We build robots for grinding and handling cells and sell them through dealers, who install and service them.
We need a floor-mounted six-axis robot arm, delivered with a tool changer and a vacuum gripper for flat work.

1. Carry 210 kg at the tool flange, with the load's centre up to 200 mm beyond it. Reach 2,700 mm from the vertical axis to the wrist centre.
2. Work all the way round, with no blind sector. The three main axes turn at 75 degrees/s or more, the wrist axes at 90 or more.
3. Return to a taught point within 0.2 mm.
4. Tool face to ISO 9409-1-160-6-M10. Tools are changed by hand. The gripper holds sheets from 500 x 400 mm, up to 80 kg with threefold safety, and keeps hold if power or air fails.
5. Fit our foundation plates: eight M24 anchors on a 920 mm circle, 10 degrees either side of the four diagonals.
6. Our cabinet stands apart and gives three-phase 400 V; the cell has air at 6 bar. Everything connects at the base.
7. Stand grinding dust and splashes at 5 to 45 °C.
8. Hold still if power fails. A runaway at full speed and load may use up cheap parts but must not break the robot.
9. Weigh at most 1,700 kg complete. Dealers move it on truck forks of 160 x 60 mm.
10. A dealer's fitter can change any motor, or the whole wrist, and set the axes' zeros again on site.
11. We plan 800 a year. Building one may cost 30,000 euros, without the cabinet.
12. We machine, weld, bend sheet and assemble. Foundries, forges, plastic and rubber moulders, extruders, gear cutters, grinders, platers, electronics firms and the usual catalogue suppliers are within reach.

---

## What the load asks of each axis

The worst holding case is the arm stretched level. The load alone puts 210 x 9.81 x (2.35 + 0.23 + 0.20) m = 5.7 kN m on the shoulder, A2. With the arm's own weight I estimate 11.3 kN m, or 10.9 with the load's centre at the flange, to be checked by weighing. The elbow, A3, sees about 4.1 kN m. At the wrist the load's centre lies 230 + 200 = 430 mm from A5, so A4 and A5 hold 210 x 9.81 x 0.43 = 0.9 kN m.

The lengths follow from the reach: A2 stands 350 out from A1, the link arm is 1,250 and the forearm 1,100 with a 55 offset, together 2,701 mm.

## Keeping the shoulder drive small

| Question | Chosen | Rejected, and why |
|---|---|---|
| Weight on A2 | hydropneumatic counterbalance | Drive alone: it would hold 11.3 kN m, and the reducer is rated at 7.0 |
| Its spring | nitrogen over oil | Steel coil: 31 to 39 kN over a 203 mm stroke means about 990 mm of total deflection |
| Wrist motors | on the arm's rear face | At the wrist: 48 kg x 9.81 x 1.47 m adds 0.7 kN m to A3, which then holds 4.8 of its 4.9 |
| Drive through the wrist | catalogue mitre gears and toothed belts | Special gear trains over 199 and 287 mm: dearer, and cost is capped |
| End of A1 | trailing stop | Fixed stop: a 70 mm lug and two 80 mm buffers leave under 305 degrees |

The cylinder has a 63 bore and a 40 rod, so 210 bar gives 1,861 mm² x 21 MPa = 39 kN. Its crank is 180 long and stands at dead centre with the link arm upright, where little help is needed. With the link arm level the lever is 174 mm, and 39 x 0.174 = 6.8 kN m. The A2 drive holds the other 4.5.

## Six drives from two motor sizes

Two motor sizes serve all six axes, which keeps price and spares down. Every motor has a brake. The reducers are cycloidal, sealed, and bring their own main bearings.

| Axis | Holds, kN m | Drive rated / peak, kN m | Degrees/s |
|---|---|---|---|
| A1 | no weight | 5.7 / 14.2 | 86 |
| A2 | 4.5 | 5.8 / 14.6 | 84 |
| A3 | 4.1 | 4.9 / 12.3 | 84 |
| A4 | 0.9 and the head's weight | 1.4 / 3.5 | 100 |
| A5 | 0.9 and the head's weight | 1.4 / 3.5 | 110 |
| A6 | load up to 0.39 m off its axis | 0.8 / 2.0 | 186 |

The A1 bearing sees an estimated 24 kN m of tilt while A2 starts or stops, and allows 30. The link arm hangs on one side of the A2 reducer; that bearing sees about 9.3 and allows 15. The sixteen M10 screws of the A4 reducer pass 16 x 52 kN x 0.1 x 0.055 m = 4.6 kN m by friction, against 3.5. By that rule the A4 case's twelve M8 pass only 3.7 and the A5 carrier's sixteen M8 3.9, too thin a margin over 3.5, and the A3 carrier's sixteen M12 16 x 76 kN x 0.1 x 0.095 m = 11.6, against 12.3: all three joints need friction shims.

Belts stand ahead of the reducers, so their error is divided: 0.1 mm at the 40.7 mm pulley radius becomes 0.1 / 40.7 / 180 x 430 = 0.006 mm at the load.

## Three shafts inside one forearm

Two tubes and a solid shaft run inside each other from the rear motors to the wrist. The outer tube drives A4. The middle one drives A5 and the solid shaft A6, each through mitre gears and a belt in the wrist's far cheek. The shafts belong to the wrist. Their splined rear ends slide into pulleys that have their own bearings, and into the A6 motor, so the wrist comes off whole.

## Stops that are used up

A2, A3 and A1 end on steel tubes that fold. They bear the drive's peak torque unharmed.

| Axis | Energy at full speed, estimated | Buffer takes |
|---|---|---|
| A1 | 3.3 kJ, or 4.2 as reckoned below | 90 kN x 45 mm = 4.05 kJ |
| A2 | 3.1 kJ, and 4.5 x 0.15 rad = 0.7 from the weight that pushes on | 110 kN x 45 mm = 4.95 kJ |
| A3 | 1.0 kJ, and 4.1 x 0.125 rad = 0.5 from the weight that pushes on | 90 kN x 30 mm = 2.7 kJ |

On A1 a lug under the column takes a loose ring along. The ring swings 22 degrees either way before it meets a buffer, which gives 370 degrees in all. A1's inertia is A2's 2.9 t m² plus 2 x 0.35 m x 1,150 kg m, so 3.7, or 4.2 kJ at full speed: its buffer must fold farther.

A3 swings forward to 140 degrees, where 0 is the arm in line with the link arm. Its buffer is met at 142 and has folded by 149, as 30 mm at a radius of 240 are 7 degrees. The nearest point that the wrist's cover can turn to, whatever A4 does, lies 781 mm from A3 and is then 781 x sin 17.3° = 232 mm off the link arm's middle; the link arm's edge lies at 200. With a limit of 155 the fold would last until 164, and the wrist would strike the link arm first.

A drive that still pushes at its peak takes 63 of A1's 90 kN and leaves 27 kN x 45 mm = 1.2 kJ for the 3.3 or more. So the cabinet must cut the drives first, by a monitor apart from the motion control.

## Iron below, aluminium above

| Pieces | Material | Process, and what it asks |
|---|---|---|
| Base, column | ductile iron | sand cast, milled; draft and cores |
| Link arm, arm housing, wrist castings | aluminium A356-T6 | sand cast, milled; core openings |
| Connector boxes | aluminium A356 | cast, rim and openings milled |
| Wrist neck, cartridges, bearing plate | aluminium 6061-T6 | turned |
| A4 and A5 tubes, spindles | 42CrMo4 | sawn or turned, ground; splines with run-out necks |
| A5 and A6 shafts | hardened shafting | sawn, ground; the A6 spline sits on a separate stub |
| Cylinder block | C45 | drop forged with its trunnion, bored |
| Drag ring | S355 | plasma cut from 40 plate |
| Guards, hood shells | DC01 sheet | laser cut, rolled |
| Gripper plate | 6061-T6 | sawn, faced, grooved |

At 800 a year a pattern is soon paid for. Iron is the cheaper metal where weight does not ride on A2. In the link arm, iron at the same walls would add about 75 kg per metre, all of it swung by A2 and counted in the 1,700 kg.

## Cables, air and dust

Each motor has one power and one resolver cable, unbroken from the base. They loop round A1 behind a sheet guard and rise into the column. Those of A3 to A6 go on through the link arm to the top of the arm. One box takes power. The other takes data, valve signals and air, and holds the resolver board. Each line enters through its own gland. In the wrist, lip seals and O-rings close both gear rooms.

## Holding the sheet

The gripper has 66 foam cells of about 700 mm². At 0.6 bar of vacuum they hold 66 x 700 x 0.06 = 2.8 kN, or 3.5 times 80 kg with the sheet level. Upright it hangs on friction, and threefold safety would take a coefficient of 0.85, which I don't expect of foam on metal. So the gripper needs hooks that are set to the sheet's size, close under its lower edge and stay shut without power or air; how they clear a stack has to be worked out. The cells cover 436 x 340 mm at most, inside the smallest sheet. Non-return valves keep the vacuum, and the release valve is closed without power. But foam leaks, and the gripper holds only 0.6 l: unless a reservoir is sized for the leak, the hooks must carry level sheets too.

## Building and servicing it

The column, with reducer and stop lug, is lowered onto the base. The link arm follows, then the arm, built on a bench with its wrist. The counterbalance is pinned in empty and then charged. Each motor comes off with four screws and two plugs, once its axis is propped. For the wrist, the three rear motors come off first, then twenty screws. Each axis has a sprung pin and a notch for setting zero. Two fork pockets are 188 x 118 mm inside.

## Check against the brief

| Need | Verdict |
|---|---|
| 1 Load, reach | Reach met, 2,701 mm. Holding torques meet the estimates; masses, and the tilt that the A3 to A6 bearings allow, to be checked |
| 2 Range, speed | Met: 370 degrees; slowest main axis 84, slowest wrist axis 100 degrees/s |
| 3 Within 0.2 mm | To be tested |
| 4 Tool face, gripper | Face met, six M10 on 160 mm; changer locked by hand, for 300 kg; 3.5-fold hold by calculation with the sheet level, **missed** with it upright; holding time without air to be tested |
| 5 Anchors | Met: eight 26 mm holes on 920 mm, 10 degrees off the diagonals |
| 6 Connections | Met, all at the base: 400 V, signals, air |
| 7 Dust, splashes, heat | To be tested. A hot, fast stroke may bring the cylinder to 290 bar; its bursting plug opens at 330 but bears pulses only to 297, so the accumulators must grow unless that peak is proven |
| 8 Power failure | Brakes on all six, which must bear 4,500 / 214 = 21 N m on A2; holding to be tested |
| 8 Runaway | If the drives are cut before the crash, A2 and A3 by calculation; **missed on A1** until its buffer folds farther. To be tested. **Missed on A5**: its small pads can't take a full-speed crash. Folding steel buffers, still to be sized, must replace them, and the wrist's wall behind them must be thicker; A5 may lose some range. A4 and A6 have no hard stop: a runaway tears the coiled hose, and what else its pull breaks has to be worked out |
| 9 Mass, forks | 1,330 kg estimated, to be weighed; the forks fit, but must stand about 910 mm apart between centres; whether the dealers' can is still to be asked |
| 10 Service | Met by layout; times to be tested |
| 11 Cost | Not costed; quotes must be added up before release. Two motor sizes, catalogue gears and belts, iron below and sand castings serve it |
| 12 Making | Met: your own shop and the trades you name cover the processes above; laser and plasma cutting can be bought in |

Trade-offs that I accept:
- A rearward A2 crash dents the cylinder's thin rod guard.
- The gripper is good for about 90 kg held level, not for the arm's 210.

Open points, not yet in the model that follows:
- Hold on upright sheets, and on level ones without air: both hold up the gripper's release.
- Ends of A5, A1's longer buffer, the A3, A4 and A5 shims, and the cabinet's cut-off: they hold up the arm's.

design.py (build123d, millimetres) builds the pieces and their assembly, and ends with product, the parts list, where each made piece names the folder of its shop programs. Part 1 of 6:

FILE: design.py
"""Six-axis industrial robot, 210 kg at 2,700 mm, with tool changer and vacuum gripper."""

import math
from functools import cache
from typing import NamedTuple

from build123d import *


PITCH = {3: 0.5, 4: 0.7, 5: 0.8, 6: 1, 8: 1.25, 10: 1.5, 12: 1.75, 16: 2, 20: 2.5, 24: 3}
CLEAR = {3: 3.4, 4: 4.5, 5: 5.5, 6: 6.6, 8: 9, 10: 11, 12: 13.5, 16: 17.5, 24: 26}
SCREW_HEADS = {3: (5.5, 2.5), 4: (7, 3), 5: (8.5, 4), 6: (10, 5), 8: (13, 6), 10: (16, 8), 12: (18, 10), 16: (24, 14)}
PORT_PITCH = 1.5  # of the hydraulic and air ports, and of the cable glands
WASHERS = {8: (8.4, 16, 1.6), 10: (10.5, 20, 2), 12: (13, 24, 2.5), 16: (17, 30, 3)}  # ISO 7089
TOOTHED_WASHERS = {5: (5.3, 10, 0.6), 6: (6.4, 11, 0.7)}  # DIN 6798 A
KEEPER_WASHER = 6.4, 18, 1.6  # ISO 7093
LEAD_IN = 1
PRESS, TIGHT = 0.03, 0.08  # interference in reamed and in milled bores
SLIP, SPIGOT = 0.04, 0.1  # play of small fits, and of bolted spigots
STOCK = 3
CORD, CORD_GROOVE = 2.5, (2, 3.3)  # static O-rings; depth and width of their grooves
CENTRE = ((0, 0),)


class Holes(NamedTuple):
    """Like holes in a face. kind: through, blind, reamed, blind reamed, tapped (blind) or tapped through."""
    name: str
    face: Plane
    spots: tuple
    d: float
    depth: float
    kind: str = "through"
    sink: tuple = (0, 0)  # counterbore: diameter, depth
    fine: float = 0  # pitch of a fine thread
    point: float = 140  # of the drill

    @property
    def pitch(self):
        return self.fine or PITCH[self.d]


class Seat(NamedTuple):
    """A round machined face or bore, cleared from its floor up to a height."""
    name: str
    floor: Plane
    d: float
    height: float
    inner: float = 0
    fit: bool = False  # H7, with a lead-in
    spots: tuple = CENTRE


class Groove(Seat):
    """A closed groove in the wall of a bore, whose diameter is its inner one."""


class Pocket(NamedTuple):
    """A machined face or pocket with round corners, cleared from its floor up to a height."""
    name: str
    floor: Plane
    length: float
    width: float
    corner: float
    height: float
    spots: tuple = CENTRE


class Circlip(NamedTuple):
    """DIN 471 on a shaft, DIN 472 in a bore; rim is the diameter of its free edge."""
    groove: float
    rim: float
    thickness: float
    width: float  # of the groove


CIRCLIPS = {35: Circlip(33, 41, 1.5, 1.6), 40: Circlip(37.5, 46, 1.75, 1.85), 50: Circlip(47, 58, 2, 2.15), 62: Circlip(65, 54, 2, 2.15), 72: Circlip(75, 62, 2.5, 2.65)}


def clip_groove(d, face, way=1):
    """Diameter, from and to of the groove for a circlip that lies against a face."""
    return CIRCLIPS[d].groove, *sorted((face, face + way * CIRCLIPS[d].width))


def cord_groove(bore, start):
    """Diameter, from and to of the O-ring groove on a spigot."""
    return bore - 2 * CORD_GROOVE[0], start, start + CORD_GROOVE[1]


def top(z, x=0, y=0):
    return Plane((x, y, z), (1, 0, 0), (0, 0, 1))


def under(z, x=0, y=0):
    return Plane((x, y, z), (1, 0, 0), (0, 0, -1))


def left(y, x=0, z=0):
    return Plane((x, y, z), (1, 0, 0), (0, -1, 0))


def right(y, x=0, z=0):
    return Plane((x, y, z), (1, 0, 0), (0, 1, 0))


def rear(x, y=0, z=0):
    return Plane((x, y, z), (0, 1, 0), (1, 0, 0))


def front(x, y=0, z=0):
    return Plane((x, y, z), (0, 1, 0), (-1, 0, 0))


def tap_drill(d, fine=0):
    return round(d - (fine or PITCH[d]) + 0.001, 1)


def along(face, angle):
    """The same face, with its x turned by an angle."""
    return Plane(face.location * Rot(0, 0, angle))


def polar(radius, angle, about=(0, 0)):
    return about[0] + radius * math.cos(math.radians(angle)), about[1] + radius * math.sin(math.radians(angle))


def radial(radius, angle, z):
    """A face that looks away from the z axis; its x runs along that axis."""
    return Plane((*polar(radius, angle), z), (0, 0, 1), (*polar(1, angle), 0))


def circle(d, count):
    return tuple(polar(d / 2, (k + 0.5) * 360 / count) for k in range(count))


def corners(length, width):
    return tuple((u * length / 2, v * width / 2) for u, v in ((1, 1), (-1, 1), (-1, -1), (1, -1)))


def pair(distance):
    return (-distance / 2, 0), (distance / 2, 0)


# ---- Axes. The arm points to -x; its left side, with motors A2 and A3, looks to -y.
A2 = (-350, 750)
LINK_LENGTH = 1250
A3_ABOVE_A4 = 55
FOREARM = 1100
FLANGE_OUT = 230
LEAN, ARM_RISE, ROLL, BEND, TWIST = 19.5, 9, 4, 8, 78
A1_LIMIT, A4_LIMIT, A5_LIMIT, A6_LIMIT = 185, 350, 125, 350
A2_LIMITS, A3_LIMITS = (-146, 0), (-119, 140)  # A3's forward buffer has folded by 149, before the wrist can touch the link arm
OVERRUN = 2  # degrees from a limit to its buffer
A2_NOW, A3_NOW, A5_NOW = -90 - LEAN, 90 + LEAN - ARM_RISE, 90 - BEND
A3 = (0, A3_ABOVE_A4)
LINK = Pos(A2[0], 0, A2[1]) * Rot(0, LEAN, 0)
ARM = LINK * Pos(0, 0, LINK_LENGTH) * Rot(0, ARM_RISE - LEAN, 0) * Pos(0, 0, -A3_ABOVE_A4)
WRIST = ARM * Pos(-FOREARM, 0, 0) * Rot(ROLL, 0, 0)
TILT = WRIST * Rot(0, BEND, 0)
TOOL = TILT * Pos(0, 0, -FLANGE_OUT) * Rot(0, 0, TWIST)


# ---- Cycloidal reducers; z runs from the output face toward the motor
class Reducer(NamedTuple):
    ratio: int
    length: float
    body_d: float
    flange: tuple  # diameter, from, to
    carrier_d: float
    input_d: float
    case_bolts: tuple
    case_m: int
    carrier_bolts: tuple
    carrier_m: int
    oil_ports: tuple
    large_bearings: tuple = ()  # where they are larger than the output face

    @property
    def bearings(self):
        """The main bearings: outside diameter, section, and where the first begins."""
        return self.large_bearings or (self.carrier_d, round(self.length / 9), 2 * self.carrier_m + 8)

    @property
    def groove(self):
        return cord_groove(self.body_d, self.flange[2] + 4)


R1 = Reducer(209, 140, 430, (510, 109, 134), 320, 56, circle(470, 20), 16, circle(260, 16), 16, (top(140, 204, 20), radial(215, 90, 60)), (390, 24, 22))
R2 = Reducer(214, 148, 380, (400, 12, 140), 290, 56, circle(320, 20), 16, circle(230, 16), 16, (top(148, 0, 160), top(148, 0, -160)))
R3 = Reducer(214, 126, 310, (370, 25, 50), 240, 46, circle(342, 20), 12, circle(190, 16), 12, (under(0, 0, 60), under(0, 0, -60)))
R4 = Reducer(180, 90, 170, (206, 50, 66), 144, 54, circle(188, 12), 8, circle(110, 16), 10, (radial(103, 90, 58), radial(103, 270, 58)))
R5 = Reducer(163, 90, 186, (232, 23, 43), 168, 34, circle(210, 12), 8, circle(148, 16), 8, (radial(116, 180, 35), radial(116, 270, 35)))
R6 = Reducer(97, 81, 160, (204, 11, 41), 140, 44, circle(182, 12), 8, circle(120, 16), 8, (radial(102, 0, 33), radial(102, 180, 33)))
REDUCER_RATINGS = (7000, 120), (7000, 90), (4900, 52), (1400, 14), (1400, 16), (800, 12)  # rated N m, kg
REDUCER_PEAK = 2.5  # times the rated torque, in starting and stopping
MAIN_BEARING_TILT = 30, 15  # kN m that A1 and A2 allow in service; twice that in an emergency stop
# Weight and payload ask 13.4 kN m of A1, and 24 while A2 starts or stops with its peak torque; with the counterbalance they ask 9.3 of A2.
OIL_PLUG, OIL_PITCH, OIL_WAY, OIL_ACCESS, PLUG_HEAD = 10, 1, 6, 16, 3  # each reducer has a filler and a drain plug, sunk flush
INPUT_START = 24
PILOT = 6  # depth of the spigots that centre the reducers


# ---- Servomotors; z = 0 is the flange, the shaft points to +z
class Motor(NamedTuple):
    square: float
    body: float
    length: float
    cover: float  # where the brake and resolver cover begins
    spigot: float
    bolts: tuple
    shaft: float
    sockets: tuple  # power, resolver: the mouths
    out: tuple  # the way the plugs come out


MAIN_MOTOR = Motor(220, 195, 265, 213, 200, circle(235, 4), 32, ((134, -10, -125), (128, 15, -222)), (0, 1, 0))
WRIST_MOTOR = Motor(180, 179, 215, 182, 114.3, circle(200, 4), 30, ((-124, 18, -78), (-124, -16, -128)), (0, 0, 1))
MOTOR_FLANGE, MOTOR_SPIGOT = 20, 4
PLUG_D, PLUG_LENGTH, PLUG_THREAD = 27, 60, 10

# ---- Base
BASE_D, FOOT_Z, DECK_Z, A1_FACE = 1000, 40, 110, 240
GUARD_D, GUARD_TOP, GUARD_SHEET = 796, 392, 2
GUARD_ARC, GUARD_PORTS, GUARD_PORT_Z, GUARD_PORT_D = 179, (-16, 16), 180, 116
STRAP_ARC, STRAP_Z, STRAP_SCREWS = 10, (DECK_Z + 6, GUARD_TOP - 26), ((-2.8, 290), (2.8, 330))  # a strap laps each seam of the guard; screws: degrees from the seam, height
BRUSH_GRIP, BRUSH_WALL, BRISTLES, WELD_NUT = 22, 1.5, 5, (10, 5)
BASE_SECTION = ((0, 249), (190, 249, 6), (194, DECK_Z, 16), (378, DECK_Z, 5), (381, 136), (401, 136), (403, 113), (432, 113, 12), (498, 44, 12), (BASE_D / 2, -STOCK), (0, -STOCK))
HUB_R, HUB_Z = 188, 15  # the pedestal's wall runs on under the deck as a hub for the ribs
BASE_HOLLOW = ((0, 260), (70, 260), (70, 213), (164, 213, 12), (172, HUB_Z, 4), (HUB_R, HUB_Z, 4), (HUB_R + 3, 95, 16), (424, 95, 14), (474, 42, 14), (476, -10), (0, -10))
BASE_RIB, BASE_RIB_Z, BASE_RIB_RISE = ((-12, 40, 0), (-6, 40, 0), (3, 7, 20), (300, 7, 0)), 21, 4  # half the plan of a rib's lower edge from the hub, its height there, degrees
BOX_X, BOX_Y = 545, 108
BOX_SIZE, BOX_WALL, BOX_FLOOR = (240, 190, 110), 5, 8
BOX_BOLTS = corners(130, 152)

# ---- Trailing stop of A1: the lug under the column takes the drag ring along by its finger, until the ring's shoulder meets a pad on the base
# Each pad is a steel crash buffer. It bears the drive's peak, 63 kN, unharmed; at 90 kN it folds, takes the 3.3 kJ of the loaded robot at full speed in 37 of its 45 mm, and is then renewed.
# That puts 73 kN on the lug: two hardened dowels, the second a diamond pin, share the shear with the screws' friction, and prying asks 41 kN of a screw that is preloaded to 100.
LUG_ANGLE, LUG_X, LUG_WIDTH, LUG_FOOT, NOSE_X, NOSE_Z = 27, (197, 292), 180, 79, 262, 209
LUG_CORNER, LUG_DOWEL, LUG_PINS = (20, 40), (16, 40), (-9, 9)  # the dowels stand between the case screws, so many degrees from the middle one
DRAG_SEAT_D, DRAG_PLAY, DRAG_Z, DRAG_SHEET, DRAG_RADII = 368, 2, 207, 40, (202, 248, LUG_X[1])  # ring, shoulder, finger
FINGER, SHOULDER_ANGLE = 70, 14
DRAG_TRAVEL = A1_LIMIT + OVERRUN - 180 + 2 * math.degrees(math.atan(FINGER / 2 / NOSE_X))
DRAG = Rot(0, 0, LUG_ANGLE + 180)
A1_PAD, A1_PAD_AT, RIB_DRAFT, RIB_BLEND = (40, 80, 8, 14), (225, 227), 1.5, 10  # diameter, height, stud, its length; radius, height
A1_RIBS = tuple((DRAG * Rot(0, 0, way * (SHOULDER_ANGLE + DRAG_TRAVEL)) * Pos(0, way * (A1_PAD[1] + 0.5)), way) for way in (1, -1))

# ---- Column
FLOOR_Z, PLATE_Z, PLATE_D = 420, 398, 810
A1_FLANGE_Z = A1_FACE + R1.flange[2]
A2_MOTOR_Y, A2_FACE, COLUMN_RIGHT, COLUMN_PARTING = -10, 176, 150, 20
COLUMN_SIDE = ((-385, 404, 0), (-606, 660, 250), (-606, 1012, 255), (-222, 1012, 220), (-88, 792, 440), (215, 642, 640), (452, 626, 45), (492, 404, 0))
COLUMN_CHEEK = ((-640, -200), (-50, -293), (540, -250))  # the left wall is an arc in plan
BRACE_SIDE = ((-290, 408, 0), (-290, 1012, 20), (-226, 1012, 60), (335, 655, 260), (440, 636, 45), (484, 408, 0))
RIB_SIDE = ((-200, 409, 0), (-310, 1018, 20), (-116, 1018, 165), (-116, 409, 0))
WELL_SIDE = ((-362, 423, 24), (-440, 512, 18), (-250, 505, 90), (-122, 512, 70), (-122, 815, 200), (-260, 1060, 0), (330, 1060, 0), (455, 423, 24))
NODE_POCKET = ((-200, 445, 16), (-162, 445, 16), (-140, 545, 16), (-140, 640, 12), (-212, 552, 16))
WELL_Y = (-248, 122)
DISH_SIDE = ((-560, 540, 208), (-560, 966, 210), (-246, 966, 165), (-150, 800, 240), (-146, 540, 50))
DISH_WINDOW = (-160, -165, 560)
PIVOT = (330, 587)
PIVOT_BOSS_Y = 277
TRUNNION_CAP, TRUNNION_CAP_D = left(20, *PIVOT), 80
BACK = Plane((477, -68, 512), (0, 1, 0), (math.cos(math.radians(10.5)), 0, math.sin(math.radians(10.5))))
BACK_SIZE = (350, 160)
FORK_Y, FORK_PADS, FORK_Z = -300, (-65, 102), 493
FORK_SIZE, FORK_X, FORK_CORNER = (480, 200, 130, 6), -86, 18
FAR_FORK_Y, FORK_FOOT, FORK_ROWS = 410, (80, 60, 120), (-30, 30)  # the second pocket stands on two feet
RATING_AT = left(-297, -68, 678)
COLUMN_BOSSES = ((-325, -100, 1030, 104), (-216, -222, 974, 50), (428, -222, 630, 54))  # x, y, top, diameter
BOSS_BLEND = 14
RIB_FOOT = (-274, 105, RIB_SIDE[1][1] + 1)  # stub of a clamping foot
BRACE_EAR = left(112, -126, 938)

# ---- Link arm
LINK_LEFT, LINK_FLANGE_Y, LINK_WALL, LINK_EDGE = 175, 210, 20, 26
LINK_PARTING = LINK_LEFT + LINK_EDGE
LINK_SIDE = ((-225, -225, 222), (225, -225, 222), (225, 62, 220), (144, 250, 380), (158, 1010, 1200), (186, 1190, 500), (186, 1436, 184), (-186, 1436, 184), (-186, 1190, 500), (-158, 980, 1200), (-225, 215, 2400))
LINK_BACK = ((-260, 236), (620, 368), (1470, 236))  # the right face is an arc: z, y
LINK_SCOOPS = (((-184, -184, 182), (74, -184, 70), (141, -25, 136), (148, 138, 120), (110, 230, 60), (-184, 230, 70)),
               ((-148, 1398, 146), (-148, 1200, 200), (-118, 1040, 50), (118, 1040, 50), (148, 1200, 200), (148, 1398, 146)))
LINK_BULKHEADS = (250, 1020)
LINK_CORE_HOLE, CORE_HOLE_D, LINK_PAD = (-18, 718), 46, (-8, 890)
LINK_MOUNTS = right(364, 0, 360), right(359, 0, 900)  # pads for accessories on the far side
CRANK = 180
CRANK_ANGLE = math.degrees(math.atan2(PIVOT[1] - A2[1], PIVOT[0] - A2[0]))  # dead centre with the link arm upright
CRANK_AT = polar(CRANK, CRANK_ANGLE)
CRANK_Y = 305
SADDLE_SIDE = ((90, -150, 4), (146, -150, 12), (226, -44, 110), (226, 44, 110), (146, 150, 12), (90, 150, 4))  # the crank pin's saddle, x along the crank
SADDLE_POCKET = ((162, 56, 16), (201, 56, 14), (156, 128, 8), (139, 120, 8))  # cored on either side of the pin
SADDLE_TOP, SADDLE_SLOPE = 100, 35  # its flanks run out into the rim

# ---- Arm; rows are x, bottom, top, half width, corner radius
ARM_NOSE, ARM_REAR, ARM_WALL, NOSE_D = -625, 265, 12, 250
ARM_ROWS = ((-610, -121, 121, 121, 117), (-540, -125, 128, 121, 116), (-470, -133, 146, 120, 110), (-400, -143, 174, 118, 94), (-330, -153, 204, 116, 70), (-260, -164, 229, 114, 48),
            (-170, -180, 247, 113, 35), (-60, -203, 262, 112, 29), (50, -233, 273, 112, 26), (160, -266, 283, 112, 24), (ARM_REAR + STOCK, -300, 292, 112, 22))
A3_MOTOR_Y, A3_FACE = -65, 176
A3_FLANGE_Y = A3_FACE - R3.flange[2]
MOTOR_PITCH = 192
BULKHEAD_X = 178
HATCH_AT, HATCH_D = left(-119, -345, 0), 116
HATCHES = HATCH_AT, right(119, 198, 219), right(119, 198, -192)  # the belts of A4 and A5 are laid on and checked through the last two
ARM_PIPS, ARM_PIPS_Y, ARM_PADS_Y = ((-38, -139), (57, -136)), -117, -122
THREAD_PLUG, THREAD_PLUG_SUNK = (8, 8), 7  # they keep dust and water out of the arm's free threads


# ---- End stops of A2 and A3: a cast block on the column, and one on the arm, carries two steel crash buffers back to back
# The link arm's lugs have radial faces, so they meet the buffers squarely and fold them along their length. A buffer that has folded is renewed.
class EndStop(NamedTuple):
    axis: tuple
    radius: float  # to the buffers' tips
    y: float
    angle: float  # of the block's middle
    spread: float  # degrees from there to either tip
    buffer: tuple  # diameter, height, stud, its length
    wall: float  # of the buffer's tube
    fold: tuple  # kN, stroke
    block: tuple  # y from, y to
    seat: tuple  # how far the block reaches inside and outside the buffers


A2_STOP = EndStop(A2, 300, 198, -46, 22, (45, 80, 8, 14), 3.5, (110, 45), (88, 226), (-27, 40))
A3_STOP = EndStop(A3, 240, 148, 180 - sum(A3_LIMITS) / 2, 26, (40, 60, 8, 14), 3, (90, 30), (96, 171), (-26, 32))
STOP_CORNER = 6
A2_LUG_SIDE, A2_LUG_Y = ((196, -50), (238, 0, 30), (322, 0, 3), (322, 30, 14), (150, 176)), 221  # along the face, behind it
A2_LUGS = tuple((A2_STOP.angle + way * (A2_STOP.spread + OVERRUN) - 90 - limit, way) for way, limit in zip((1, -1), A2_LIMITS))  # the face's angle on the link arm, and the side that the lug lies on
A3_LUG_R, A3_LUG_Y, A3_LUG_ANGLE = (214, 268), 133, 180 - (A3_LIMITS[1] - A3_LIMITS[0]) / 2 - OVERRUN - A3_STOP.spread  # to either face
A3_WEB, A3_WEB_SIDE = 22, ((-112, -52), (-112, 52), (112, 16), (112, -16))  # it leads the block's moment to both walls of the arm

# ---- Wrist; x = 0 on A5
WRIST_REAR, A4_FACE, ROLL_FRONT = 345, 398, 376
WRIST_LEFT, A5_FACE, FORK_RIGHT, BELT_FLOOR, BELT_RIM = -170, -135, 106, 124, 165
WRIST_SIDE = ((-109, -113, 110), (WRIST_REAR + 30, -106, 0), (WRIST_REAR + 30, 106, 0), (-109, 113, 110))
WRIST_PLAN = ((-150, WRIST_LEFT, 0), (138, WRIST_LEFT, 90), (245, -101, 40), (400, -101, 0), (400, 200, 0), (-150, 200, 0))
WRIST_GAP = ((-150, -150, 0), (250.8, -150, 0), (148, -13.6, 12), (148, 13.6, 12), (250.8, 150, 0), (-150, 150, 0))
A5_PAD, A5_PAD_AT = (30, 8, 6, 10), 148  # the head meets a pad on either slope of the fork, so far from A5
WRIST_PAD = left(-105, 288)
NECK_D, NECK_FLANGE_D, NECK_PILOT, NECK_BOLTS = 160, 206, 160, circle(184, 16)
ROLL_BOLTS, ROLL_PIN, ROLL_PILOT, ROLL_DOWEL = circle(230, 20), ((115, 0),), 214, (6, 20)
CROSS_6, CROSS_5 = 199, 287  # the cross shafts
BELT_ROOM, BELT_ROOM_X = (390, 130, 30), 137
COVER_BOLTS = tuple((x, way * 74) for x in (-160, -80, 0, 80, 160) for way in (-1, 1))
CARTRIDGE_D, CARTRIDGE_Y, CARTRIDGE_BOLTS = 75, (50, 130), corners(46, 80)
CARTRIDGES = ((0, 0), (CROSS_6, 0), (CROSS_5, 0))
TILT_LEFT, TILT_RIGHT, HEAD_D = A5_FACE + R5.flange[2], 100, 204
A6_FACE = -206
HEAD_Z = A6_FACE + R6.flange[2]
B6202, B6006, B6207, B61908, B61910, B61914 = (15, 35, 11), (30, 55, 13), (35, 72, 17), (40, 62, 12), (50, 72, 12), (70, 100, 16)  # bore, outside, width

# ---- Wrist drive
# Hubs that slide on have involute splines, which bear 20 MPa at most in starting and stopping. Keyed hubs are pressed on or have a set screw.
SPLINE_MODULE, SPLINE_PLAY, SPLINE_LEAD = 1, 0.06, (1.5, 4)  # flank centred, greased; the cone in a hub's mouth: wider than the shaft by, depth
SPLINE_ANGLE = 25  # the sizes are those of ISO 4156, whose flanks have 30 degrees
RUN_OUT, RELIEF_DEPTH, RELIEF_CORNER = 13, 2, 0.8  # a neck with flanks of 45 degrees, in which the hob runs out
KEY_LENGTH, KEY, SMALL_KEY, MOTOR_KEY = 22, (8, 5, 2.5), (5, 5, 3), (8, 7, 4)  # DIN 6885: width, height, depth of the seat; the small one is for the 16 mm shafts
CARTRIDGE_SEAL, HEAD_SEAL, TUBE_SEAL, SHAFT_SEAL = (36, 50, 7), (70, 90, 10), (30, 50, 7), (16, 22, 4)  # bore, outside, width
MITRE_MODULE, MITRE_TEETH, MITRE_FACE, MITRE_SPAN = 2.5, 24, 11, (21, 50)  # span: front and back, from the cone's apex
BELT_PITCH, BELT_WIDTH, BELT_BACK, BELT_LAND = 8, 20, 1.55, 0.69
BELT_TOOTH = ((1, 3.1), (2.2, 1.9), (2.8, 0))
PULLEY_WIDTH, PULLEY_HUB, WRIST_TEETH, ARM_TEETH = 25, 7, 28, 32
INNER_HUB, OUTER_HUB = ((40, -PULLEY_HUB, 0),), ((38, PULLEY_WIDTH, PULLEY_WIDTH + PULLEY_HUB),)
PULLEY_4_X, PULLEY_5_X = 183, 212
ARM_BELTS = (PULLEY_4_X, 1), (PULLEY_5_X, -1)
INNER_BELT_Y, OUTER_BELT_Y = 137, 165
MITRE_KEY, PINION_END = MITRE_SPAN[1] - KEY_LENGTH / 2 - 2, 174
NOSE_BEARING_X = 157
THRUST_BEARING, NEEDLE_BEARING = (16, 29, 4), (16, 22, 20)
THRUST_X = CROSS_5 + MITRE_SPAN[0] - SLIP - THRUST_BEARING[2]  # the A6 mitre's thrust goes into the end of the A5 tube
IDLER_TEETH, IDLER_THROW, IDLER_BOLTS = 22, 10, ((132, 17.65), (66, 17.65))
IDLER_SETTINGS = -112.2, 119.7  # the eccentrics as set; turned back they slacken their belts by 2, turned on they take up 1.7 or more
FAR_MESH, IDLER_MESH = 1.6, 12.3  # how far the teeth of the wrist's far pulleys and idlers stand turned
BELT_SLIDE = 1.75  # motors A4 and A5 slide so far each way in their screw holes, to tension their belts
SET_SCREW = (6, 20)


class Shaft(NamedTuple):
    d: float
    bore: float
    start: float
    end: float
    keys: tuple
    splines: tuple = ()  # from, to


# The three long shafts belong to the wrist and come out with it: their splined rear ends slide in pulleys that have their own bearings, and in the A6 motor.
# The wrist goes in before its motors, so the pulleys can be turned by hand; the A5 tube finds its teeth 9 mm before the A4 tube.
A4_TUBE_X, A5_TUBE_END, A6_SHAFT_END = (429, FOREARM + PULLEY_4_X + 13), FOREARM + ARM_REAR - 8, FOREARM + ARM_REAR + 19
A4_PILOT, A6_PILOT = 19, 14  # plain bores in the reducers' inputs, ahead of their splines
A4_TUBE = Shaft(40, 32, *A4_TUBE_X, (), ((A4_TUBE_X[0], A4_TUBE_X[0] + 30), (A4_TUBE_X[1] - 38, A4_TUBE_X[1])))
A5_TUBE = Shaft(30, 19, CROSS_5 + MITRE_SPAN[0], A5_TUBE_END, (CROSS_5 + MITRE_KEY,), ((A5_TUBE_END - 47, A5_TUBE_END),))
A6_SHAFT = Shaft(16, 0, NOSE_BEARING_X, A6_SHAFT_END, (CROSS_6 + MITRE_KEY,))
A5_SHAFT = Shaft(16, 0, -85, OUTER_BELT_Y + PULLEY_WIDTH + PULLEY_HUB, (-64, OUTER_BELT_Y + 16))
A6_SPINDLE = Shaft(30, 18, MITRE_SPAN[0], INNER_BELT_Y + PULLEY_WIDTH, (MITRE_KEY, INNER_BELT_Y + 10))
A5_SPINDLE = Shaft(30, 0, MITRE_SPAN[0], A5_SHAFT.end, (MITRE_KEY, OUTER_BELT_Y + 16))
PINION_SHAFT = Shaft(30, 0, MITRE_SPAN[0], PINION_END, (MITRE_KEY,), ((PINION_END - 26, PINION_END),))
SPINDLE_COLLAR = (CARTRIDGE_Y[0] + B6006[2], CARTRIDGE_Y[1] - B6006[2])
NEEDLE_DEPTH = 160  # the rear needle bearing lies so deep in the A5 tube that the A6 shaft would whirl only at 4,650 rpm
# The A6 pinion is built on the bench and goes through the head's web whole. Its gear is pressed home on a shim that is picked for the backlash; the tooth thrust goes through collar, bearing and circlip into the web.
PINION_SHIM = 30, 42, 1
PINION_COLLAR = PINION_SHIM[1], MITRE_SPAN[1] + PINION_SHIM[2], 54
PINION_BEARING = PINION_COLLAR[2], PINION_COLLAR[2] + B6207[2]
PINION_WAY, PINION_NECK, WEB_Z = 65, -A6_FACE - R6.length - 2, (-78, -51)

# ---- Turned pieces: steps of (diameter, from, to), outside and inside
SEAL_TRACK = (34.6, SPINDLE_COLLAR[0], SPINDLE_COLLAR[0] + 0.5), (CARTRIDGE_SEAL[0], SPINDLE_COLLAR[0] + 3, SPINDLE_COLLAR[1])  # a cone leads it into the seal
CARTRIDGE_SEAL_Y, HEAD_SEAL_Y = SPINDLE_COLLAR[0] + 4 + CARTRIDGE_SEAL[2], TILT_RIGHT - B61914[2] - 1  # the backs of the seals
A6_SPINDLE_STEPS = ((30, A6_SPINDLE.start, SPINDLE_COLLAR[0]), *SEAL_TRACK, (30, SPINDLE_COLLAR[1], A6_SPINDLE.end)), ((A6_SPINDLE.bore, A6_SPINDLE.start, A6_SPINDLE.end),)
A6_CROSS_STEPS = A6_SPINDLE_STEPS[0], ()
A5_SPINDLE_STEPS = ((30, A5_SPINDLE.start, SPINDLE_COLLAR[0]), *SEAL_TRACK, (30, SPINDLE_COLLAR[1], OUTER_BELT_Y), (25, OUTER_BELT_Y, A5_SPINDLE.end)), ()
PINION_SHAFT_STEPS = ((30, PINION_SHAFT.start, PINION_COLLAR[1]), PINION_COLLAR, (B6207[0], PINION_BEARING[0], PINION_BEARING[1] + 5), (32, PINION_BEARING[1] + 5, PINION_NECK), (20, PINION_NECK, PINION_END)), ()
PINION_GROOVE = clip_groove(B6207[0], PINION_BEARING[1])
THRUST_SLEEVE_STEPS = ((28, CROSS_6 + MITRE_SPAN[1], THRUST_X),), ((16.5, CROSS_6 + MITRE_SPAN[1], THRUST_X),)
IDLER_POST_STEPS = tuple((((22, BELT_FLOOR - y, 0),), ((8.4, BELT_FLOOR - y, 0),)) for y in (INNER_BELT_Y, OUTER_BELT_Y))
CARTRIDGE_STEPS = (((B61914[0] - 4, CARTRIDGE_Y[0], CARTRIDGE_Y[0] + 1), (B61914[0], CARTRIDGE_Y[0] + 6, TILT_RIGHT), (CARTRIDGE_D - SPIGOT, TILT_RIGHT, BELT_FLOOR), (108, BELT_FLOOR, CARTRIDGE_Y[1])),
                   ((B6006[1], CARTRIDGE_Y[0], SPINDLE_COLLAR[0]), (CARTRIDGE_SEAL[1], SPINDLE_COLLAR[0], CARTRIDGE_SEAL_Y), (47, CARTRIDGE_SEAL_Y, SPINDLE_COLLAR[1]), (B6006[1], SPINDLE_COLLAR[1], CARTRIDGE_Y[1])))
NECK_FRONT = CROSS_5 + MITRE_SPAN[1]
TUBE_SEAL_X = NECK_FRONT + B6006[2] + 2 + TUBE_SEAL[2]
CARTRIDGE_GROOVE, NECK_GROOVE = cord_groove(CARTRIDGE_D, FORK_RIGHT + 6), cord_groove(NECK_PILOT, NECK_FRONT + 2.5)
NECK_STEPS = (((NECK_PILOT - SPIGOT, NECK_FRONT, WRIST_REAR), (NECK_FLANGE_D, WRIST_REAR, WRIST_REAR + 14), (NECK_D, WRIST_REAR + 14, A4_FACE + PILOT)),
              ((B6006[1], NECK_FRONT, NECK_FRONT + B6006[2]), (TUBE_SEAL[1], NECK_FRONT + B6006[2], TUBE_SEAL_X), (47, TUBE_SEAL_X, A4_FACE), (R4.carrier_d, A4_FACE, A4_FACE + PILOT)))
ROLL_STEP, ROLL_REAR, ROLL_SEAL = 434, FOREARM + ARM_NOSE, (160, 190, 15)
ROLL_STEPS = (((210, ROLL_FRONT, ROLL_STEP), (NOSE_D, ROLL_STEP, ROLL_REAR), (ROLL_PILOT - SPIGOT, ROLL_REAR, ROLL_REAR + PILOT)),
              ((ROLL_SEAL[1], ROLL_FRONT, ROLL_FRONT + 16), (R4.body_d + 1, ROLL_FRONT + 16, A4_FACE + R4.flange[1]), (R4.flange[0], A4_FACE + R4.flange[1], ROLL_REAR + PILOT)))
PLUG_PILOT = 60
CENTRING_STEPS = ((118, WRIST_LEFT, WRIST_LEFT + 9), (PLUG_PILOT + TIGHT, WRIST_LEFT + 9, A5_FACE + PILOT)), ()
# Each tube pulley's bearing is held both ways: on the hub by a shoulder and a circlip, in its seat by a shoulder and a screwed keeper (A4) or a circlip (A5).
PLATE_X, PLATE_FLANGE_D, PLATE_BOLTS = (ARM_REAR - 26, ARM_REAR - 10, ARM_REAR - 0.2), 150, circle(133, 4)  # front, shoulder, back: the bearing plate is sunk under the A6 motor, and centres it
PLATE_RECESS_X, A5_BEARING_X, A4_BEARING_X = ARM_REAR - MOTOR_SPIGOT - 0.2, (PLATE_X[0] + 5, PLATE_X[0] + 5 + B61908[2]), BULKHEAD_X - B61910[2]
BEARING_PLATE_STEPS = (((WRIST_MOTOR.spigot - SPIGOT, *PLATE_X[:2]), (PLATE_FLANGE_D, *PLATE_X[1:])),
                       ((B61908[1], PLATE_X[0], A5_BEARING_X[1]), (56, A5_BEARING_X[1], PLATE_RECESS_X), (WRIST_MOTOR.spigot, PLATE_RECESS_X, PLATE_X[2])))
PLATE_GROOVE = clip_groove(B61908[1], A5_BEARING_X[0], -1)
BEARING_KEEPER, BEARING_KEEPER_BOLTS = (67, 110, 2), circle(98, 4)
A4_HUB = (B61910[0], A4_BEARING_X - 6 - PULLEY_4_X, 0), (B61910[0] + 6, BULKHEAD_X - PULLEY_4_X, 0)  # journal and shoulder
A5_HUB = (B61908[0], PULLEY_WIDTH, A5_BEARING_X[1] + 4 - PULLEY_5_X), (B61908[0] + 6, PULLEY_WIDTH, A5_BEARING_X[0] - PULLEY_5_X)
A4_HUB_GROOVE, A5_HUB_GROOVE = clip_groove(B61910[0], A4_BEARING_X - PULLEY_4_X, -1), clip_groove(B61908[0], A5_BEARING_X[1] - PULLEY_5_X)
FLANGE_D, FLANGE_RECESS, FLANGE_BOLTS, FLANGE_PIN = 200, 100, circle(160, 6), ((80, 0),)  # ISO 9409-1-160-6-M10
FLANGE_SEAT, RECESS_DEPTH, TOOL_DOWEL = FLANGE_OUT + A6_FACE, 8, (10, 24)
CARRIER_PINS = pair(76)
FLANGE_STEPS = ((FLANGE_D, 0, FLANGE_SEAT + PILOT),), ((FLANGE_RECESS, 0, RECESS_DEPTH), (40, RECESS_DEPTH, FLANGE_SEAT), (R6.carrier_d, FLANGE_SEAT, FLANGE_SEAT + PILOT))
HATCH_STEPS = ((72, -4, 0), (HATCH_D, 0, 5)), ()

# ---- Zeroing gauges; z = 0 under the holder. A probe is screwed in for the cap and pushes the sprung pin on the next link, where it drops into a notch.
GAUGE_SIZE, GAUGE_BOLTS, GAUGE_BORE, GAUGE_TOP, PROBE_THREAD = (66, 28, 12), pair(48), 14, 28, 16
GAUGE_STEPS = ((GAUGE_BORE + PRESS, 1, GAUGE_SIZE[2]), (26, GAUGE_SIZE[2], GAUGE_TOP)), ()
GAUGE_PIN_D, GAUGE_WAY, GAUGE_SPRING, GAUGE_GROOVE = 5, 11, (7, 8, 10, 20), (4, 0.25, 1)  # spring: bore, outside, from, to; groove: DIN 6799
LONG_REACH, SHORT_REACH, GAUGE_GAP, GAUGE_STROKE = 20, 5, 2, 4.7  # to the notched face, which the pin clears at rest; to the notch's floor
LONG_PIN_STEPS, SHORT_PIN_STEPS = ((((2, tip, tip + 0.7), (GAUGE_PIN_D - SLIP, tip + 2.2, GAUGE_SPRING[3]), (9, GAUGE_SPRING[3], GAUGE_SPRING[3] + 2)), ()) for tip in (GAUGE_GAP - LONG_REACH, GAUGE_GAP - SHORT_REACH))
A1_GAUGE_ANGLE, A3_ZERO, A3_GAUGE_R, A3_GAUGE_ANGLE, A6_GAUGE_ANGLE = -47, 135, 326, 255, -135
ZERO_POST_R, ZERO_POST_D, ZERO_POST_TOP, A1_NOTCH_Z = 440, 34, 320, 306  # the counterbalance's hood swings over the post
TO_ZERO = 0, -90 - A2_NOW, A3_ZERO - A3_NOW, -ROLL, -A5_NOW, -TWIST
A1_GAUGE_R = ZERO_POST_R + ZERO_POST_D / 2 + SHORT_REACH
A1_GAUGE = radial(A1_GAUGE_R, A1_GAUGE_ANGLE, A1_NOTCH_Z)
A2_GAUGE = right(191, 0, -246)
A3_GAUGE_FOOT = along(left(LINK_LEFT - 5, *polar(A3_GAUGE_R, A3_GAUGE_ANGLE, (0, LINK_LENGTH))), A3_GAUGE_ANGLE + 90)
STAND_HEIGHT, STAND_PIN = 30, 16  # the A3 holder stands on edge
A3_GAUGE = Plane(A3_GAUGE_FOOT.location * left(GAUGE_SIZE[2] / 2, 0, STAND_PIN).location)
A4_GAUGE = along(right(NECK_D / 2 + LONG_REACH, A4_FACE), 90)
A5_GAUGE = along(right(TILT_RIGHT + STOCK + LONG_REACH, -97), 90)
A6_GAUGE = radial(FLANGE_D / 2 + SHORT_REACH, A6_GAUGE_ANGLE, 15 - FLANGE_OUT)
OUTRIGGER_X, OUTRIGGER_BOLTS = (-14, 114), ((80, 0), (104, 0))  # the A1 holder hangs down beside its post; the A6 holder reaches over the reducer
GAUGE_LUG_Z, GAUGE_LUG_WIDTH, GAUGE_LUG_DEPTH = 376, 44, 22  # on the rim of the column's plate, outside the guard
A3_NOTCH_ANGLE, NOTCH_BOSS = A3_GAUGE_ANGLE + 90 - A3_ZERO, 30
A3_NOTCH_R = A3_GAUGE_R - GAUGE_SIZE[2] / 2 - SHORT_REACH
ZERO_POST_SEAT = (20, 30)
ZERO_POST_STEPS = ((ZERO_POST_SEAT[0] + 2 * PRESS, DECK_Z + 2 - ZERO_POST_SEAT[1], DECK_Z), (ZERO_POST_D, DECK_Z, ZERO_POST_TOP)), ()

# ---- Counterbalance
BALANCER_Y = 330
CRANK_PIN = (LINK * Pos(CRANK_AT[0], BALANCER_Y, CRANK_AT[1])).position
EYE_X = -math.hypot(PIVOT[0] - CRANK_PIN.X, PIVOT[1] - CRANK_PIN.Z)
BALANCER = Pos(PIVOT[0], BALANCER_Y, PIVOT[1]) * Rot(0, math.degrees(math.atan2(CRANK_PIN.Z - PIVOT[1], PIVOT[0] - CRANK_PIN.X)), 0)
BLOCK_X, BLOCK_WIDTH, BLOCK_HEIGHT = (-85, 35), 100, 296
TRUNNION_BEARING, EYE_BEARING, ROD_BUSH, WIPER = (60, 95, 46), (50, 90, 28), (40, 44, 30), (40, 50, 7)  # bore, outside, width
TRUNNION_D, TRUNNION_FLOOR = TRUNNION_BEARING[0], PIVOT_BOSS_Y - 2 * TRUNNION_BEARING[2]
TRUNNION_END = TRUNNION_FLOOR + 0.2  # the retainer clamps both inner rings
BORE_D, BARREL_D, BARREL_X, ROD_D = 63, 75, (-6, 270), 40  # the piston would bottom only 8 degrees after the link arm has met its buffer
TIE_RODS, ACCUMULATORS = corners(72, 72), ((0, -118), (0, 118))
GALLERY_X = -16
GALLERY_ENDS = top(BLOCK_HEIGHT / 2, GALLERY_X), under(-BLOCK_HEIGHT / 2, GALLERY_X)
SERVICE_PORTS = Holes("Gauge and filling valve", right(46, GALLERY_X), ((0, -60), (0, 60)), 12, 14, "tapped", fine=PORT_PITCH)
CAP_X, TIE_LENGTH = (262, 279), 280
ROD_SEAL, ROD_LAND, ROD_GROOVE = (40, 50, 7.5), (40.2, -43, -24), (-35, -27)  # the seal lies in a closed groove in a land of the block, 0.12 off the rod; the bush ahead of it sees no pressure
EYE_R, EYE_SHANK, EYE_WIDTH = 58, 102, 36
PISTON_AT, PISTON_LENGTH = 747, 40  # from the eye
LAND_D, LAND_LENGTH, ROD_NECK, ROD_FLATS = 30, 14, (36, EYE_SHANK, EYE_SHANK + 26), 32  # an O-ring on the land seals the piston to the rod
ROD_STEPS = ((24, EYE_SHANK - 32, EYE_SHANK), ROD_NECK, (ROD_D - SLIP, ROD_NECK[2] + 7, PISTON_AT),  # a 16 degree cone leads the rod into its seals
             (LAND_D - SLIP, PISTON_AT, PISTON_AT + LAND_LENGTH), (24, PISTON_AT + LAND_LENGTH, PISTON_AT + PISTON_LENGTH)), ()
ROD_RELIEFS = (19.5, EYE_SHANK - 6, EYE_SHANK), (19.5, PISTON_AT + LAND_LENGTH, PISTON_AT + LAND_LENGTH + 6)
LAND_GROOVE = cord_groove(LAND_D, PISTON_AT + 5)
EYE_SIDE = ((-EYE_R, -EYE_R, EYE_R - 1), (20, -EYE_R, 60), (EYE_SHANK, -24, 3), (EYE_SHANK, 24, 3), (20, EYE_R, 60), (-EYE_R, EYE_R, EYE_R - 1))
PISTON_STEPS, PISTON_GROOVE = (((BORE_D - 0.1, 0, PISTON_LENGTH),), ((LAND_D, 0, LAND_LENGTH + 1), (24, LAND_LENGTH + 1, PISTON_LENGTH))), (53, 13, 21)
BARREL_STEPS = ((BARREL_D - SLIP, *BARREL_X),), ((BORE_D, *BARREL_X),)
BARREL_GROOVES = tuple((BARREL_D - 2.4, x, x + 2.1) for x in (BARREL_X[0] + 2.5, BARREL_X[1] - 4.6))
CRANK_SEAT, EYE_Y = (56, 95), (BALANCER_Y - EYE_BEARING[2] / 2, BALANCER_Y + EYE_BEARING[2] / 2)
PIN_STEPS = ((CRANK_SEAT[0] + TIGHT, CRANK_Y + 1 - CRANK_SEAT[1], CRANK_Y), (62, CRANK_Y, EYE_Y[0]), (EYE_BEARING[0], EYE_Y[0], EYE_Y[1] + 8)), ()
PIN_GROOVE = clip_groove(EYE_BEARING[0], EYE_Y[1])
HOOD_R, HOOD_Z, HOOD_SHEET, HOOD_LEG, HOOD_END = 106, 105, 2, 14, 296
STAYS, STAY_D = corners(196, 2 * HOOD_Z), 16
ROD_GUARD_X, UPPER_SHELL_X, LOWER_SHELL_X, BAND_X, PANEL_X = (-345, 36), (38, HOOD_END), (110, HOOD_END), (10, 62), (72, HOOD_END)
FORMER_SHEET, END_SHEET, BAND_SHEET, BAND_LEG = 6, 4, 4, 36

# ---- Gripper and air supply
CHANGER_PILOT, CHANGER_BOLTS, CHANGER_PIN = 80, tuple(polar(62.5, 60 * k) for k in range(6)), (polar(62.5, 30),)  # ISO 9409-1-125-6-M10
ADAPTER_STEPS = ((FLANGE_D, -30, 0), (FLANGE_RECESS - SPIGOT, 0, PILOT)), ((CHANGER_PILOT, -30, PILOT),)
CHANGER_D, CHANGER_Z = 165, (-30, -95, -165)
CHANGER_PORT, CHANGER_INLET = left(-86, 0, -130), left(-116, 0, -59)
SPACER_BOLTS = tuple(polar(62.5, 90 * k) for k in range(4))  # between the suction strips, clear of the vacuum grooves
SPACER_BORE, SPACER_PINS = 100, (polar(62.5, 45), polar(62.5, 225))
GRIPPER_SIZE, GRIPPER_TOP = (440, 350, 30), -282
SPACER_STEPS = ((150, GRIPPER_TOP, CHANGER_Z[2]),), ((SPACER_BORE, GRIPPER_TOP, CHANGER_Z[2]),)
STRIP_SIZE, STRIP_ROWS = (436, 40, 12), tuple((0, 60 * k - 150) for k in range(6))
STRIP_CORNER, CELL_SIZE, STRIP_HOLES = 12, (30, 24, 5), tuple((38 * k - 190, 0) for k in range(11))
THROTTLE_SHEET, THROTTLE_D = 0.5, 0.7  # each cell has its own throttle, so that an uncovered one leaks only 4 l/min
EJECTORS, EJECTOR_SIZE = ((-104, 0), (104, 0)), (36, 320, 20)
VALVE_PLATE = Plane((-25, 0, 273), (math.cos(math.radians(4.5)), 0, math.sin(math.radians(4.5))), (-math.sin(math.radians(4.5)), 0, math.cos(math.radians(4.5))))
VALVE_PLATE_SIZE, VALVE_POSTS = (500, 230, 6), corners(380, 124)
VALVE_BOLTS, REGULATOR_AT = ((-50, -50), (170, -50)), (-140, -50)
REGULATOR_BOLTS = tuple((REGULATOR_AT[0], REGULATOR_AT[1] + v) for v in (-42, 42))
REGULATOR_OUTLET, VALVE_SUPPLY = rear(REGULATOR_AT[0] + 25, -35, 26), front(-35, -35, 26)
BRACKET_Y, BRACKET_SHEET, BRACKET_BOLTS = -180, 6, ((-350, 92), (-345, -88))
BRACKET_SIDE = ((-378, 224, 14), (-206, 230, 10), (-206, 180, 10), (-262, 110, 10), (-312, 100, 30), (-312, -130, 10), (-250, -130, 10), (-250, -198, 10), (-300, -238, 20), (-346, -226, 20), (-366, -100, 20),
                (-530, -150, 10), (-545, -100, 10), (-420, -52, 10), (-416, 60, 200))
BRACKET_POST_STEPS = ((24, 0, ARM_PADS_Y - BRACKET_Y),), ((CLEAR[8], 0, ARM_PADS_Y - BRACKET_Y),)
GUIDES, GUIDE_SIZE = ((-272, 152), (-272, -164)), (56, 72, 29)
COUPLING_AT, COUPLING_BOLTS, COUPLING_PORTS = (-490, -108), pair(46), (right(20, 0, 15), left(-20, 0, 15))
GUIDE_BOLTS = ((0, -24), (0, 24))
BRACKET_THREADS = tuple((x + u, z + v) for x, z in GUIDES for u, v in GUIDE_BOLTS) + tuple((COUPLING_AT[0] + u, COUPLING_AT[1] + v) for u, v in COUPLING_BOLTS)
VALVE_HEIGHT, VALVE_PORTS, REGULATOR_HEIGHT = 42, ((-20, -72), (12, -28), (108, -60)), 76
VALVE_SOCKET = left(-106, 140, 26)
EJECTOR_PORTS, FITTING_LENGTH = ((0, -130), (0, 130)), 30
VACUUM_TAP, VALVE_UNIT_HEIGHT, SWITCH_HEIGHT = STRIP_ROWS[4], 62, 52  # the release valve stands on one ejector's tap, the vacuum switch on the other's
MODULE_Y, MODULE_SIZE = 98, (70, 36)  # the changer's air and signal modules
MASTER_SOCKET, TOOL_SOCKETS = rear(47, MODULE_Y, -59), (front(-45, MODULE_Y, -117), rear(45, MODULE_Y, -117))

TOOL_IO_SOCKET, LEAD_END, LEAD_OUTLET, TIE_BRIDGE = right(6, 140, 26), (18, 22), rear(15, 0, 11), rear(96, 0, -59)

# ---- Hose clamps: the face that each stands on, x along the hose
MAIN_HOSE, ARM_HOSE, MOTOR_HOSE, MOTOR_PAIR = 42, 34, 31, 20
CLAMP_BOLTS, CLAMP_CAP = ((0, -32), (0, 32)), 28
LOW_CLAMP, HIGH_CLAMP = 30, 70
DECK_CLAMP = along(top(DECK_Z, *polar(320, -60)), 30)
TURN_CLAMP = along(under(PLATE_Z, *polar(330, -50)), -40)
FLOOR_CLAMP = along(top(FLOOR_Z, -130, 325), -10)
LINK_CLAMPS = tuple(along(right(LINK_FLANGE_Y + STOCK, 0, z), 90) for z in (190, 1080))
TOP_CLAMP = along(top(196, -410, 0), 90)
SIDE_CLAMPS = along(left(ARM_PADS_Y, -195, 178), 8), along(left(ARM_PADS_Y, 198, 110), 90)
WELL_CLAMP = top(FLOOR_Z + STOCK, 20, -190)
COIL_HOSE, COIL_CLAMP = 9, (60, 60)  # on the valve plate
VALVE_THREADS = (6, VALVE_BOLTS + REGULATOR_BOLTS), (8, tuple((COIL_CLAMP[0] + u, COIL_CLAMP[1] + v) for u, v in CLAMP_BOLTS))
CABLE_SLOT, HOSE_WINDOW = (322, -50), (190, 470)


# ---- What is machined on each piece
def gauge_seat(face, kind="tapped through", depth=17):
    """Two screws, and the way for the pin."""
    return Holes("Gauge", face, GAUGE_BOLTS, 6, depth, kind), Holes("Gauge pin", face, CENTRE, GAUGE_WAY, 17)


def outrigger_seat(face):
    return Holes("Gauge", face, OUTRIGGER_BOLTS, 6, 12, "tapped")


def notch(face):
    return Holes("Zero notch", face, CENTRE, 8, 0.6, "blind", point=118)


def dowel_holes(face, spots, dowel=TOOL_DOWEL):
    return Holes("Dowel", face, spots, dowel[0], dowel[1] / 2 + 1, "blind reamed", point=118)


def needle_seat(face, depth=NEEDLE_BEARING[2]):
    return Holes("Needle bearing", face, CENTRE, NEEDLE_BEARING[1], depth, "blind reamed", point=118)


def buffer_holes(stop):
    """Square to the block's drafted faces."""
    _, height, stud, length = stop.buffer
    tips = [left(stop.y, *stop.axis).location * Rot(0, 0, stop.angle + way * stop.spread) * Pos(stop.radius, 0) * Rot(-way * (90 + RIB_DRAFT), 0, 0) for way in (1, -1)]
    return tuple(Holes("Buffer", Plane(tip * Pos(0, 0, -height)), CENTRE, stud, length + 3, "tapped") for tip in tips)


ANCHORS = tuple(polar(460, 90 * k + a) for k in range(4) for a in (35, 55))
GUARD_ANGLES, GUARD_SCREW_Z = (-80, -30, 30, 80), 124
GUARD_SCREWS = tuple(radial(GUARD_D / 2, half + a, GUARD_SCREW_Z) for half in (0, 180) for a in GUARD_ANGLES)
GUARD_NUTS = tuple((angle - math.copysign(90, angle), z) for angle, z in STRAP_SCREWS)
BASE_DRAINS = Holes("Drains", top(DECK_Z), circle(560, 8), 8, 15)
BOXES = (BOX_X, BOX_Y), (BOX_X, -BOX_Y)
A1_CARRIER_HOLES = Holes("A1 carrier", under(A1_FACE - 24), R1.carrier_bolts, CLEAR[16], 24)
EARTH_HOLE = Holes("Earth", top(DECK_Z), (polar(411, 70),), 8, 15, "tapped through")
BOND_AT = ((40, -55),)  # in the motor box
A1_PAD_HOLES = tuple(Holes("Stop pad", Plane(at * Pos(A1_PAD_AT[0], 0, A1_PAD_AT[1]) * Rot(way * (90 - RIB_DRAFT), 0, 0)), CENTRE, A1_PAD[2], A1_PAD[3] + 3, "tapped") for at, way in A1_RIBS)
A2_BUFFER_HOLES, A3_BUFFER_HOLES = buffer_holes(A2_STOP), buffer_holes(A3_STOP)
ZERO_POST_AT = top(DECK_Z, *polar(ZERO_POST_R, A1_GAUGE_ANGLE))
A1_CASE_R = math.hypot(*R1.case_bolts[0])
LUG_HOLES = Holes("Screws", under(A1_FACE + R1.flange[1] - LUG_FOOT), tuple(polar(A1_CASE_R, k * 360 / len(R1.case_bolts)) for k in (-1, 0, 1)), CLEAR[16], LUG_FOOT)
LUG_PIN_HOLES = dowel_holes(top(A1_FACE + R1.flange[1]), tuple(polar(A1_CASE_R, angle) for angle in LUG_PINS), LUG_DOWEL)
NOSE_HEIGHT = LUG_HOLES.face.origin.Z - NOSE_Z
LUG_CUTS = (Pocket("Flanks", LUG_HOLES.face, 124, 70, 11, NOSE_HEIGHT, tuple((sum(LUG_X) / 2, way * (FINGER + 70) / 2) for way in (-1, 1))),
            Pocket("Throat", LUG_HOLES.face, 80, 100, 11, NOSE_HEIGHT, ((NOSE_X - 40, 0),)), LUG_HOLES, LUG_PIN_HOLES)
ZERO_POST_CUTS = (notch(radial(ZERO_POST_D / 2, 0, A1_NOTCH_Z)),)
BASE_CUTS = (
    Seat("Foot", under(0), BASE_D + 10, STOCK + 1, 820),
    Seat("Screw face", A1_CARRIER_HOLES.face, 296, STOCK + 1, 224),
    Seat("Drag ring seat", top(DRAG_Z), 2 * DRAG_RADII[0] + 8, A1_FACE + PILOT + STOCK + 1 - DRAG_Z, DRAG_SEAT_D),
    Seat("Pedestal", top(A1_FACE + PILOT), 380, STOCK + 1, 130),
    Seat("A1 pilot", top(A1_FACE), R1.carrier_d, PILOT, 130, fit=True),
    Seat("Guard rim", top(DECK_Z), GUARD_D + 48, 28, GUARD_D),
    Pocket("Box shelf", top(DECK_Z, BOX_X), BOX_SIZE[0] + 36, 450, 12, STOCK + 1),
    Seat("Anchor faces", top(FOOT_Z), 52, STOCK + 1, spots=ANCHORS),
    Seat("Anchor holes M24", top(-0.5), CLEAR[24], FOOT_Z + 0.5, spots=ANCHORS),
    Seat("Zeroing post", ZERO_POST_AT, 52, STOCK + 1),
    A1_CARRIER_HOLES, BASE_DRAINS, EARTH_HOLE, *A1_PAD_HOLES,
    Holes("Zeroing post", ZERO_POST_AT, CENTRE, *ZERO_POST_SEAT, "blind reamed", point=118),
    Holes("Bond", top(DECK_Z, *BOXES[0]), BOND_AT, 6, 14, "tapped"),
    *(Holes("Box", top(DECK_Z, *spot), BOX_BOLTS, 6, 12, "tapped") for spot in BOXES),
    Holes("Hose clamp", DECK_CLAMP, CLAMP_BOLTS, 8, 16, "tapped through"),
    *(Holes("Guard", face, CENTRE, 6, 11, "tapped") for face in GUARD_SCREWS),
)
A1_MOTOR, A2_MOTOR, A3_MOTOR = top(FLOOR_Z), left(A2_MOTOR_Y, *A2), left(A3_MOTOR_Y, *A3)
A1_MOTOR_FACE = Pocket("A1 motor face", A1_MOTOR, MAIN_MOTOR.square + 4, MAIN_MOTOR.square + 4, 26, STOCK + 1)
A1_GAUGE_FACE = Pocket("A1 gauge face", radial(A1_GAUGE_R, A1_GAUGE_ANGLE, (GAUGE_LUG_Z + FLOOR_Z) / 2), FLOOR_Z - GAUGE_LUG_Z + 4, GAUGE_LUG_WIDTH + 4, 2, STOCK + 1)
A2_WALL = A2_FACE - R2.length - A2_MOTOR_Y
A2_CASE_HOLES = Holes("A2 case", A2_MOTOR, R2.case_bolts, CLEAR[16], A2_WALL)
A2_OIL = Holes("A2 oil", A2_MOTOR, tuple((port.origin.X, port.origin.Y) for port in R2.oil_ports), OIL_ACCESS, A2_WALL)
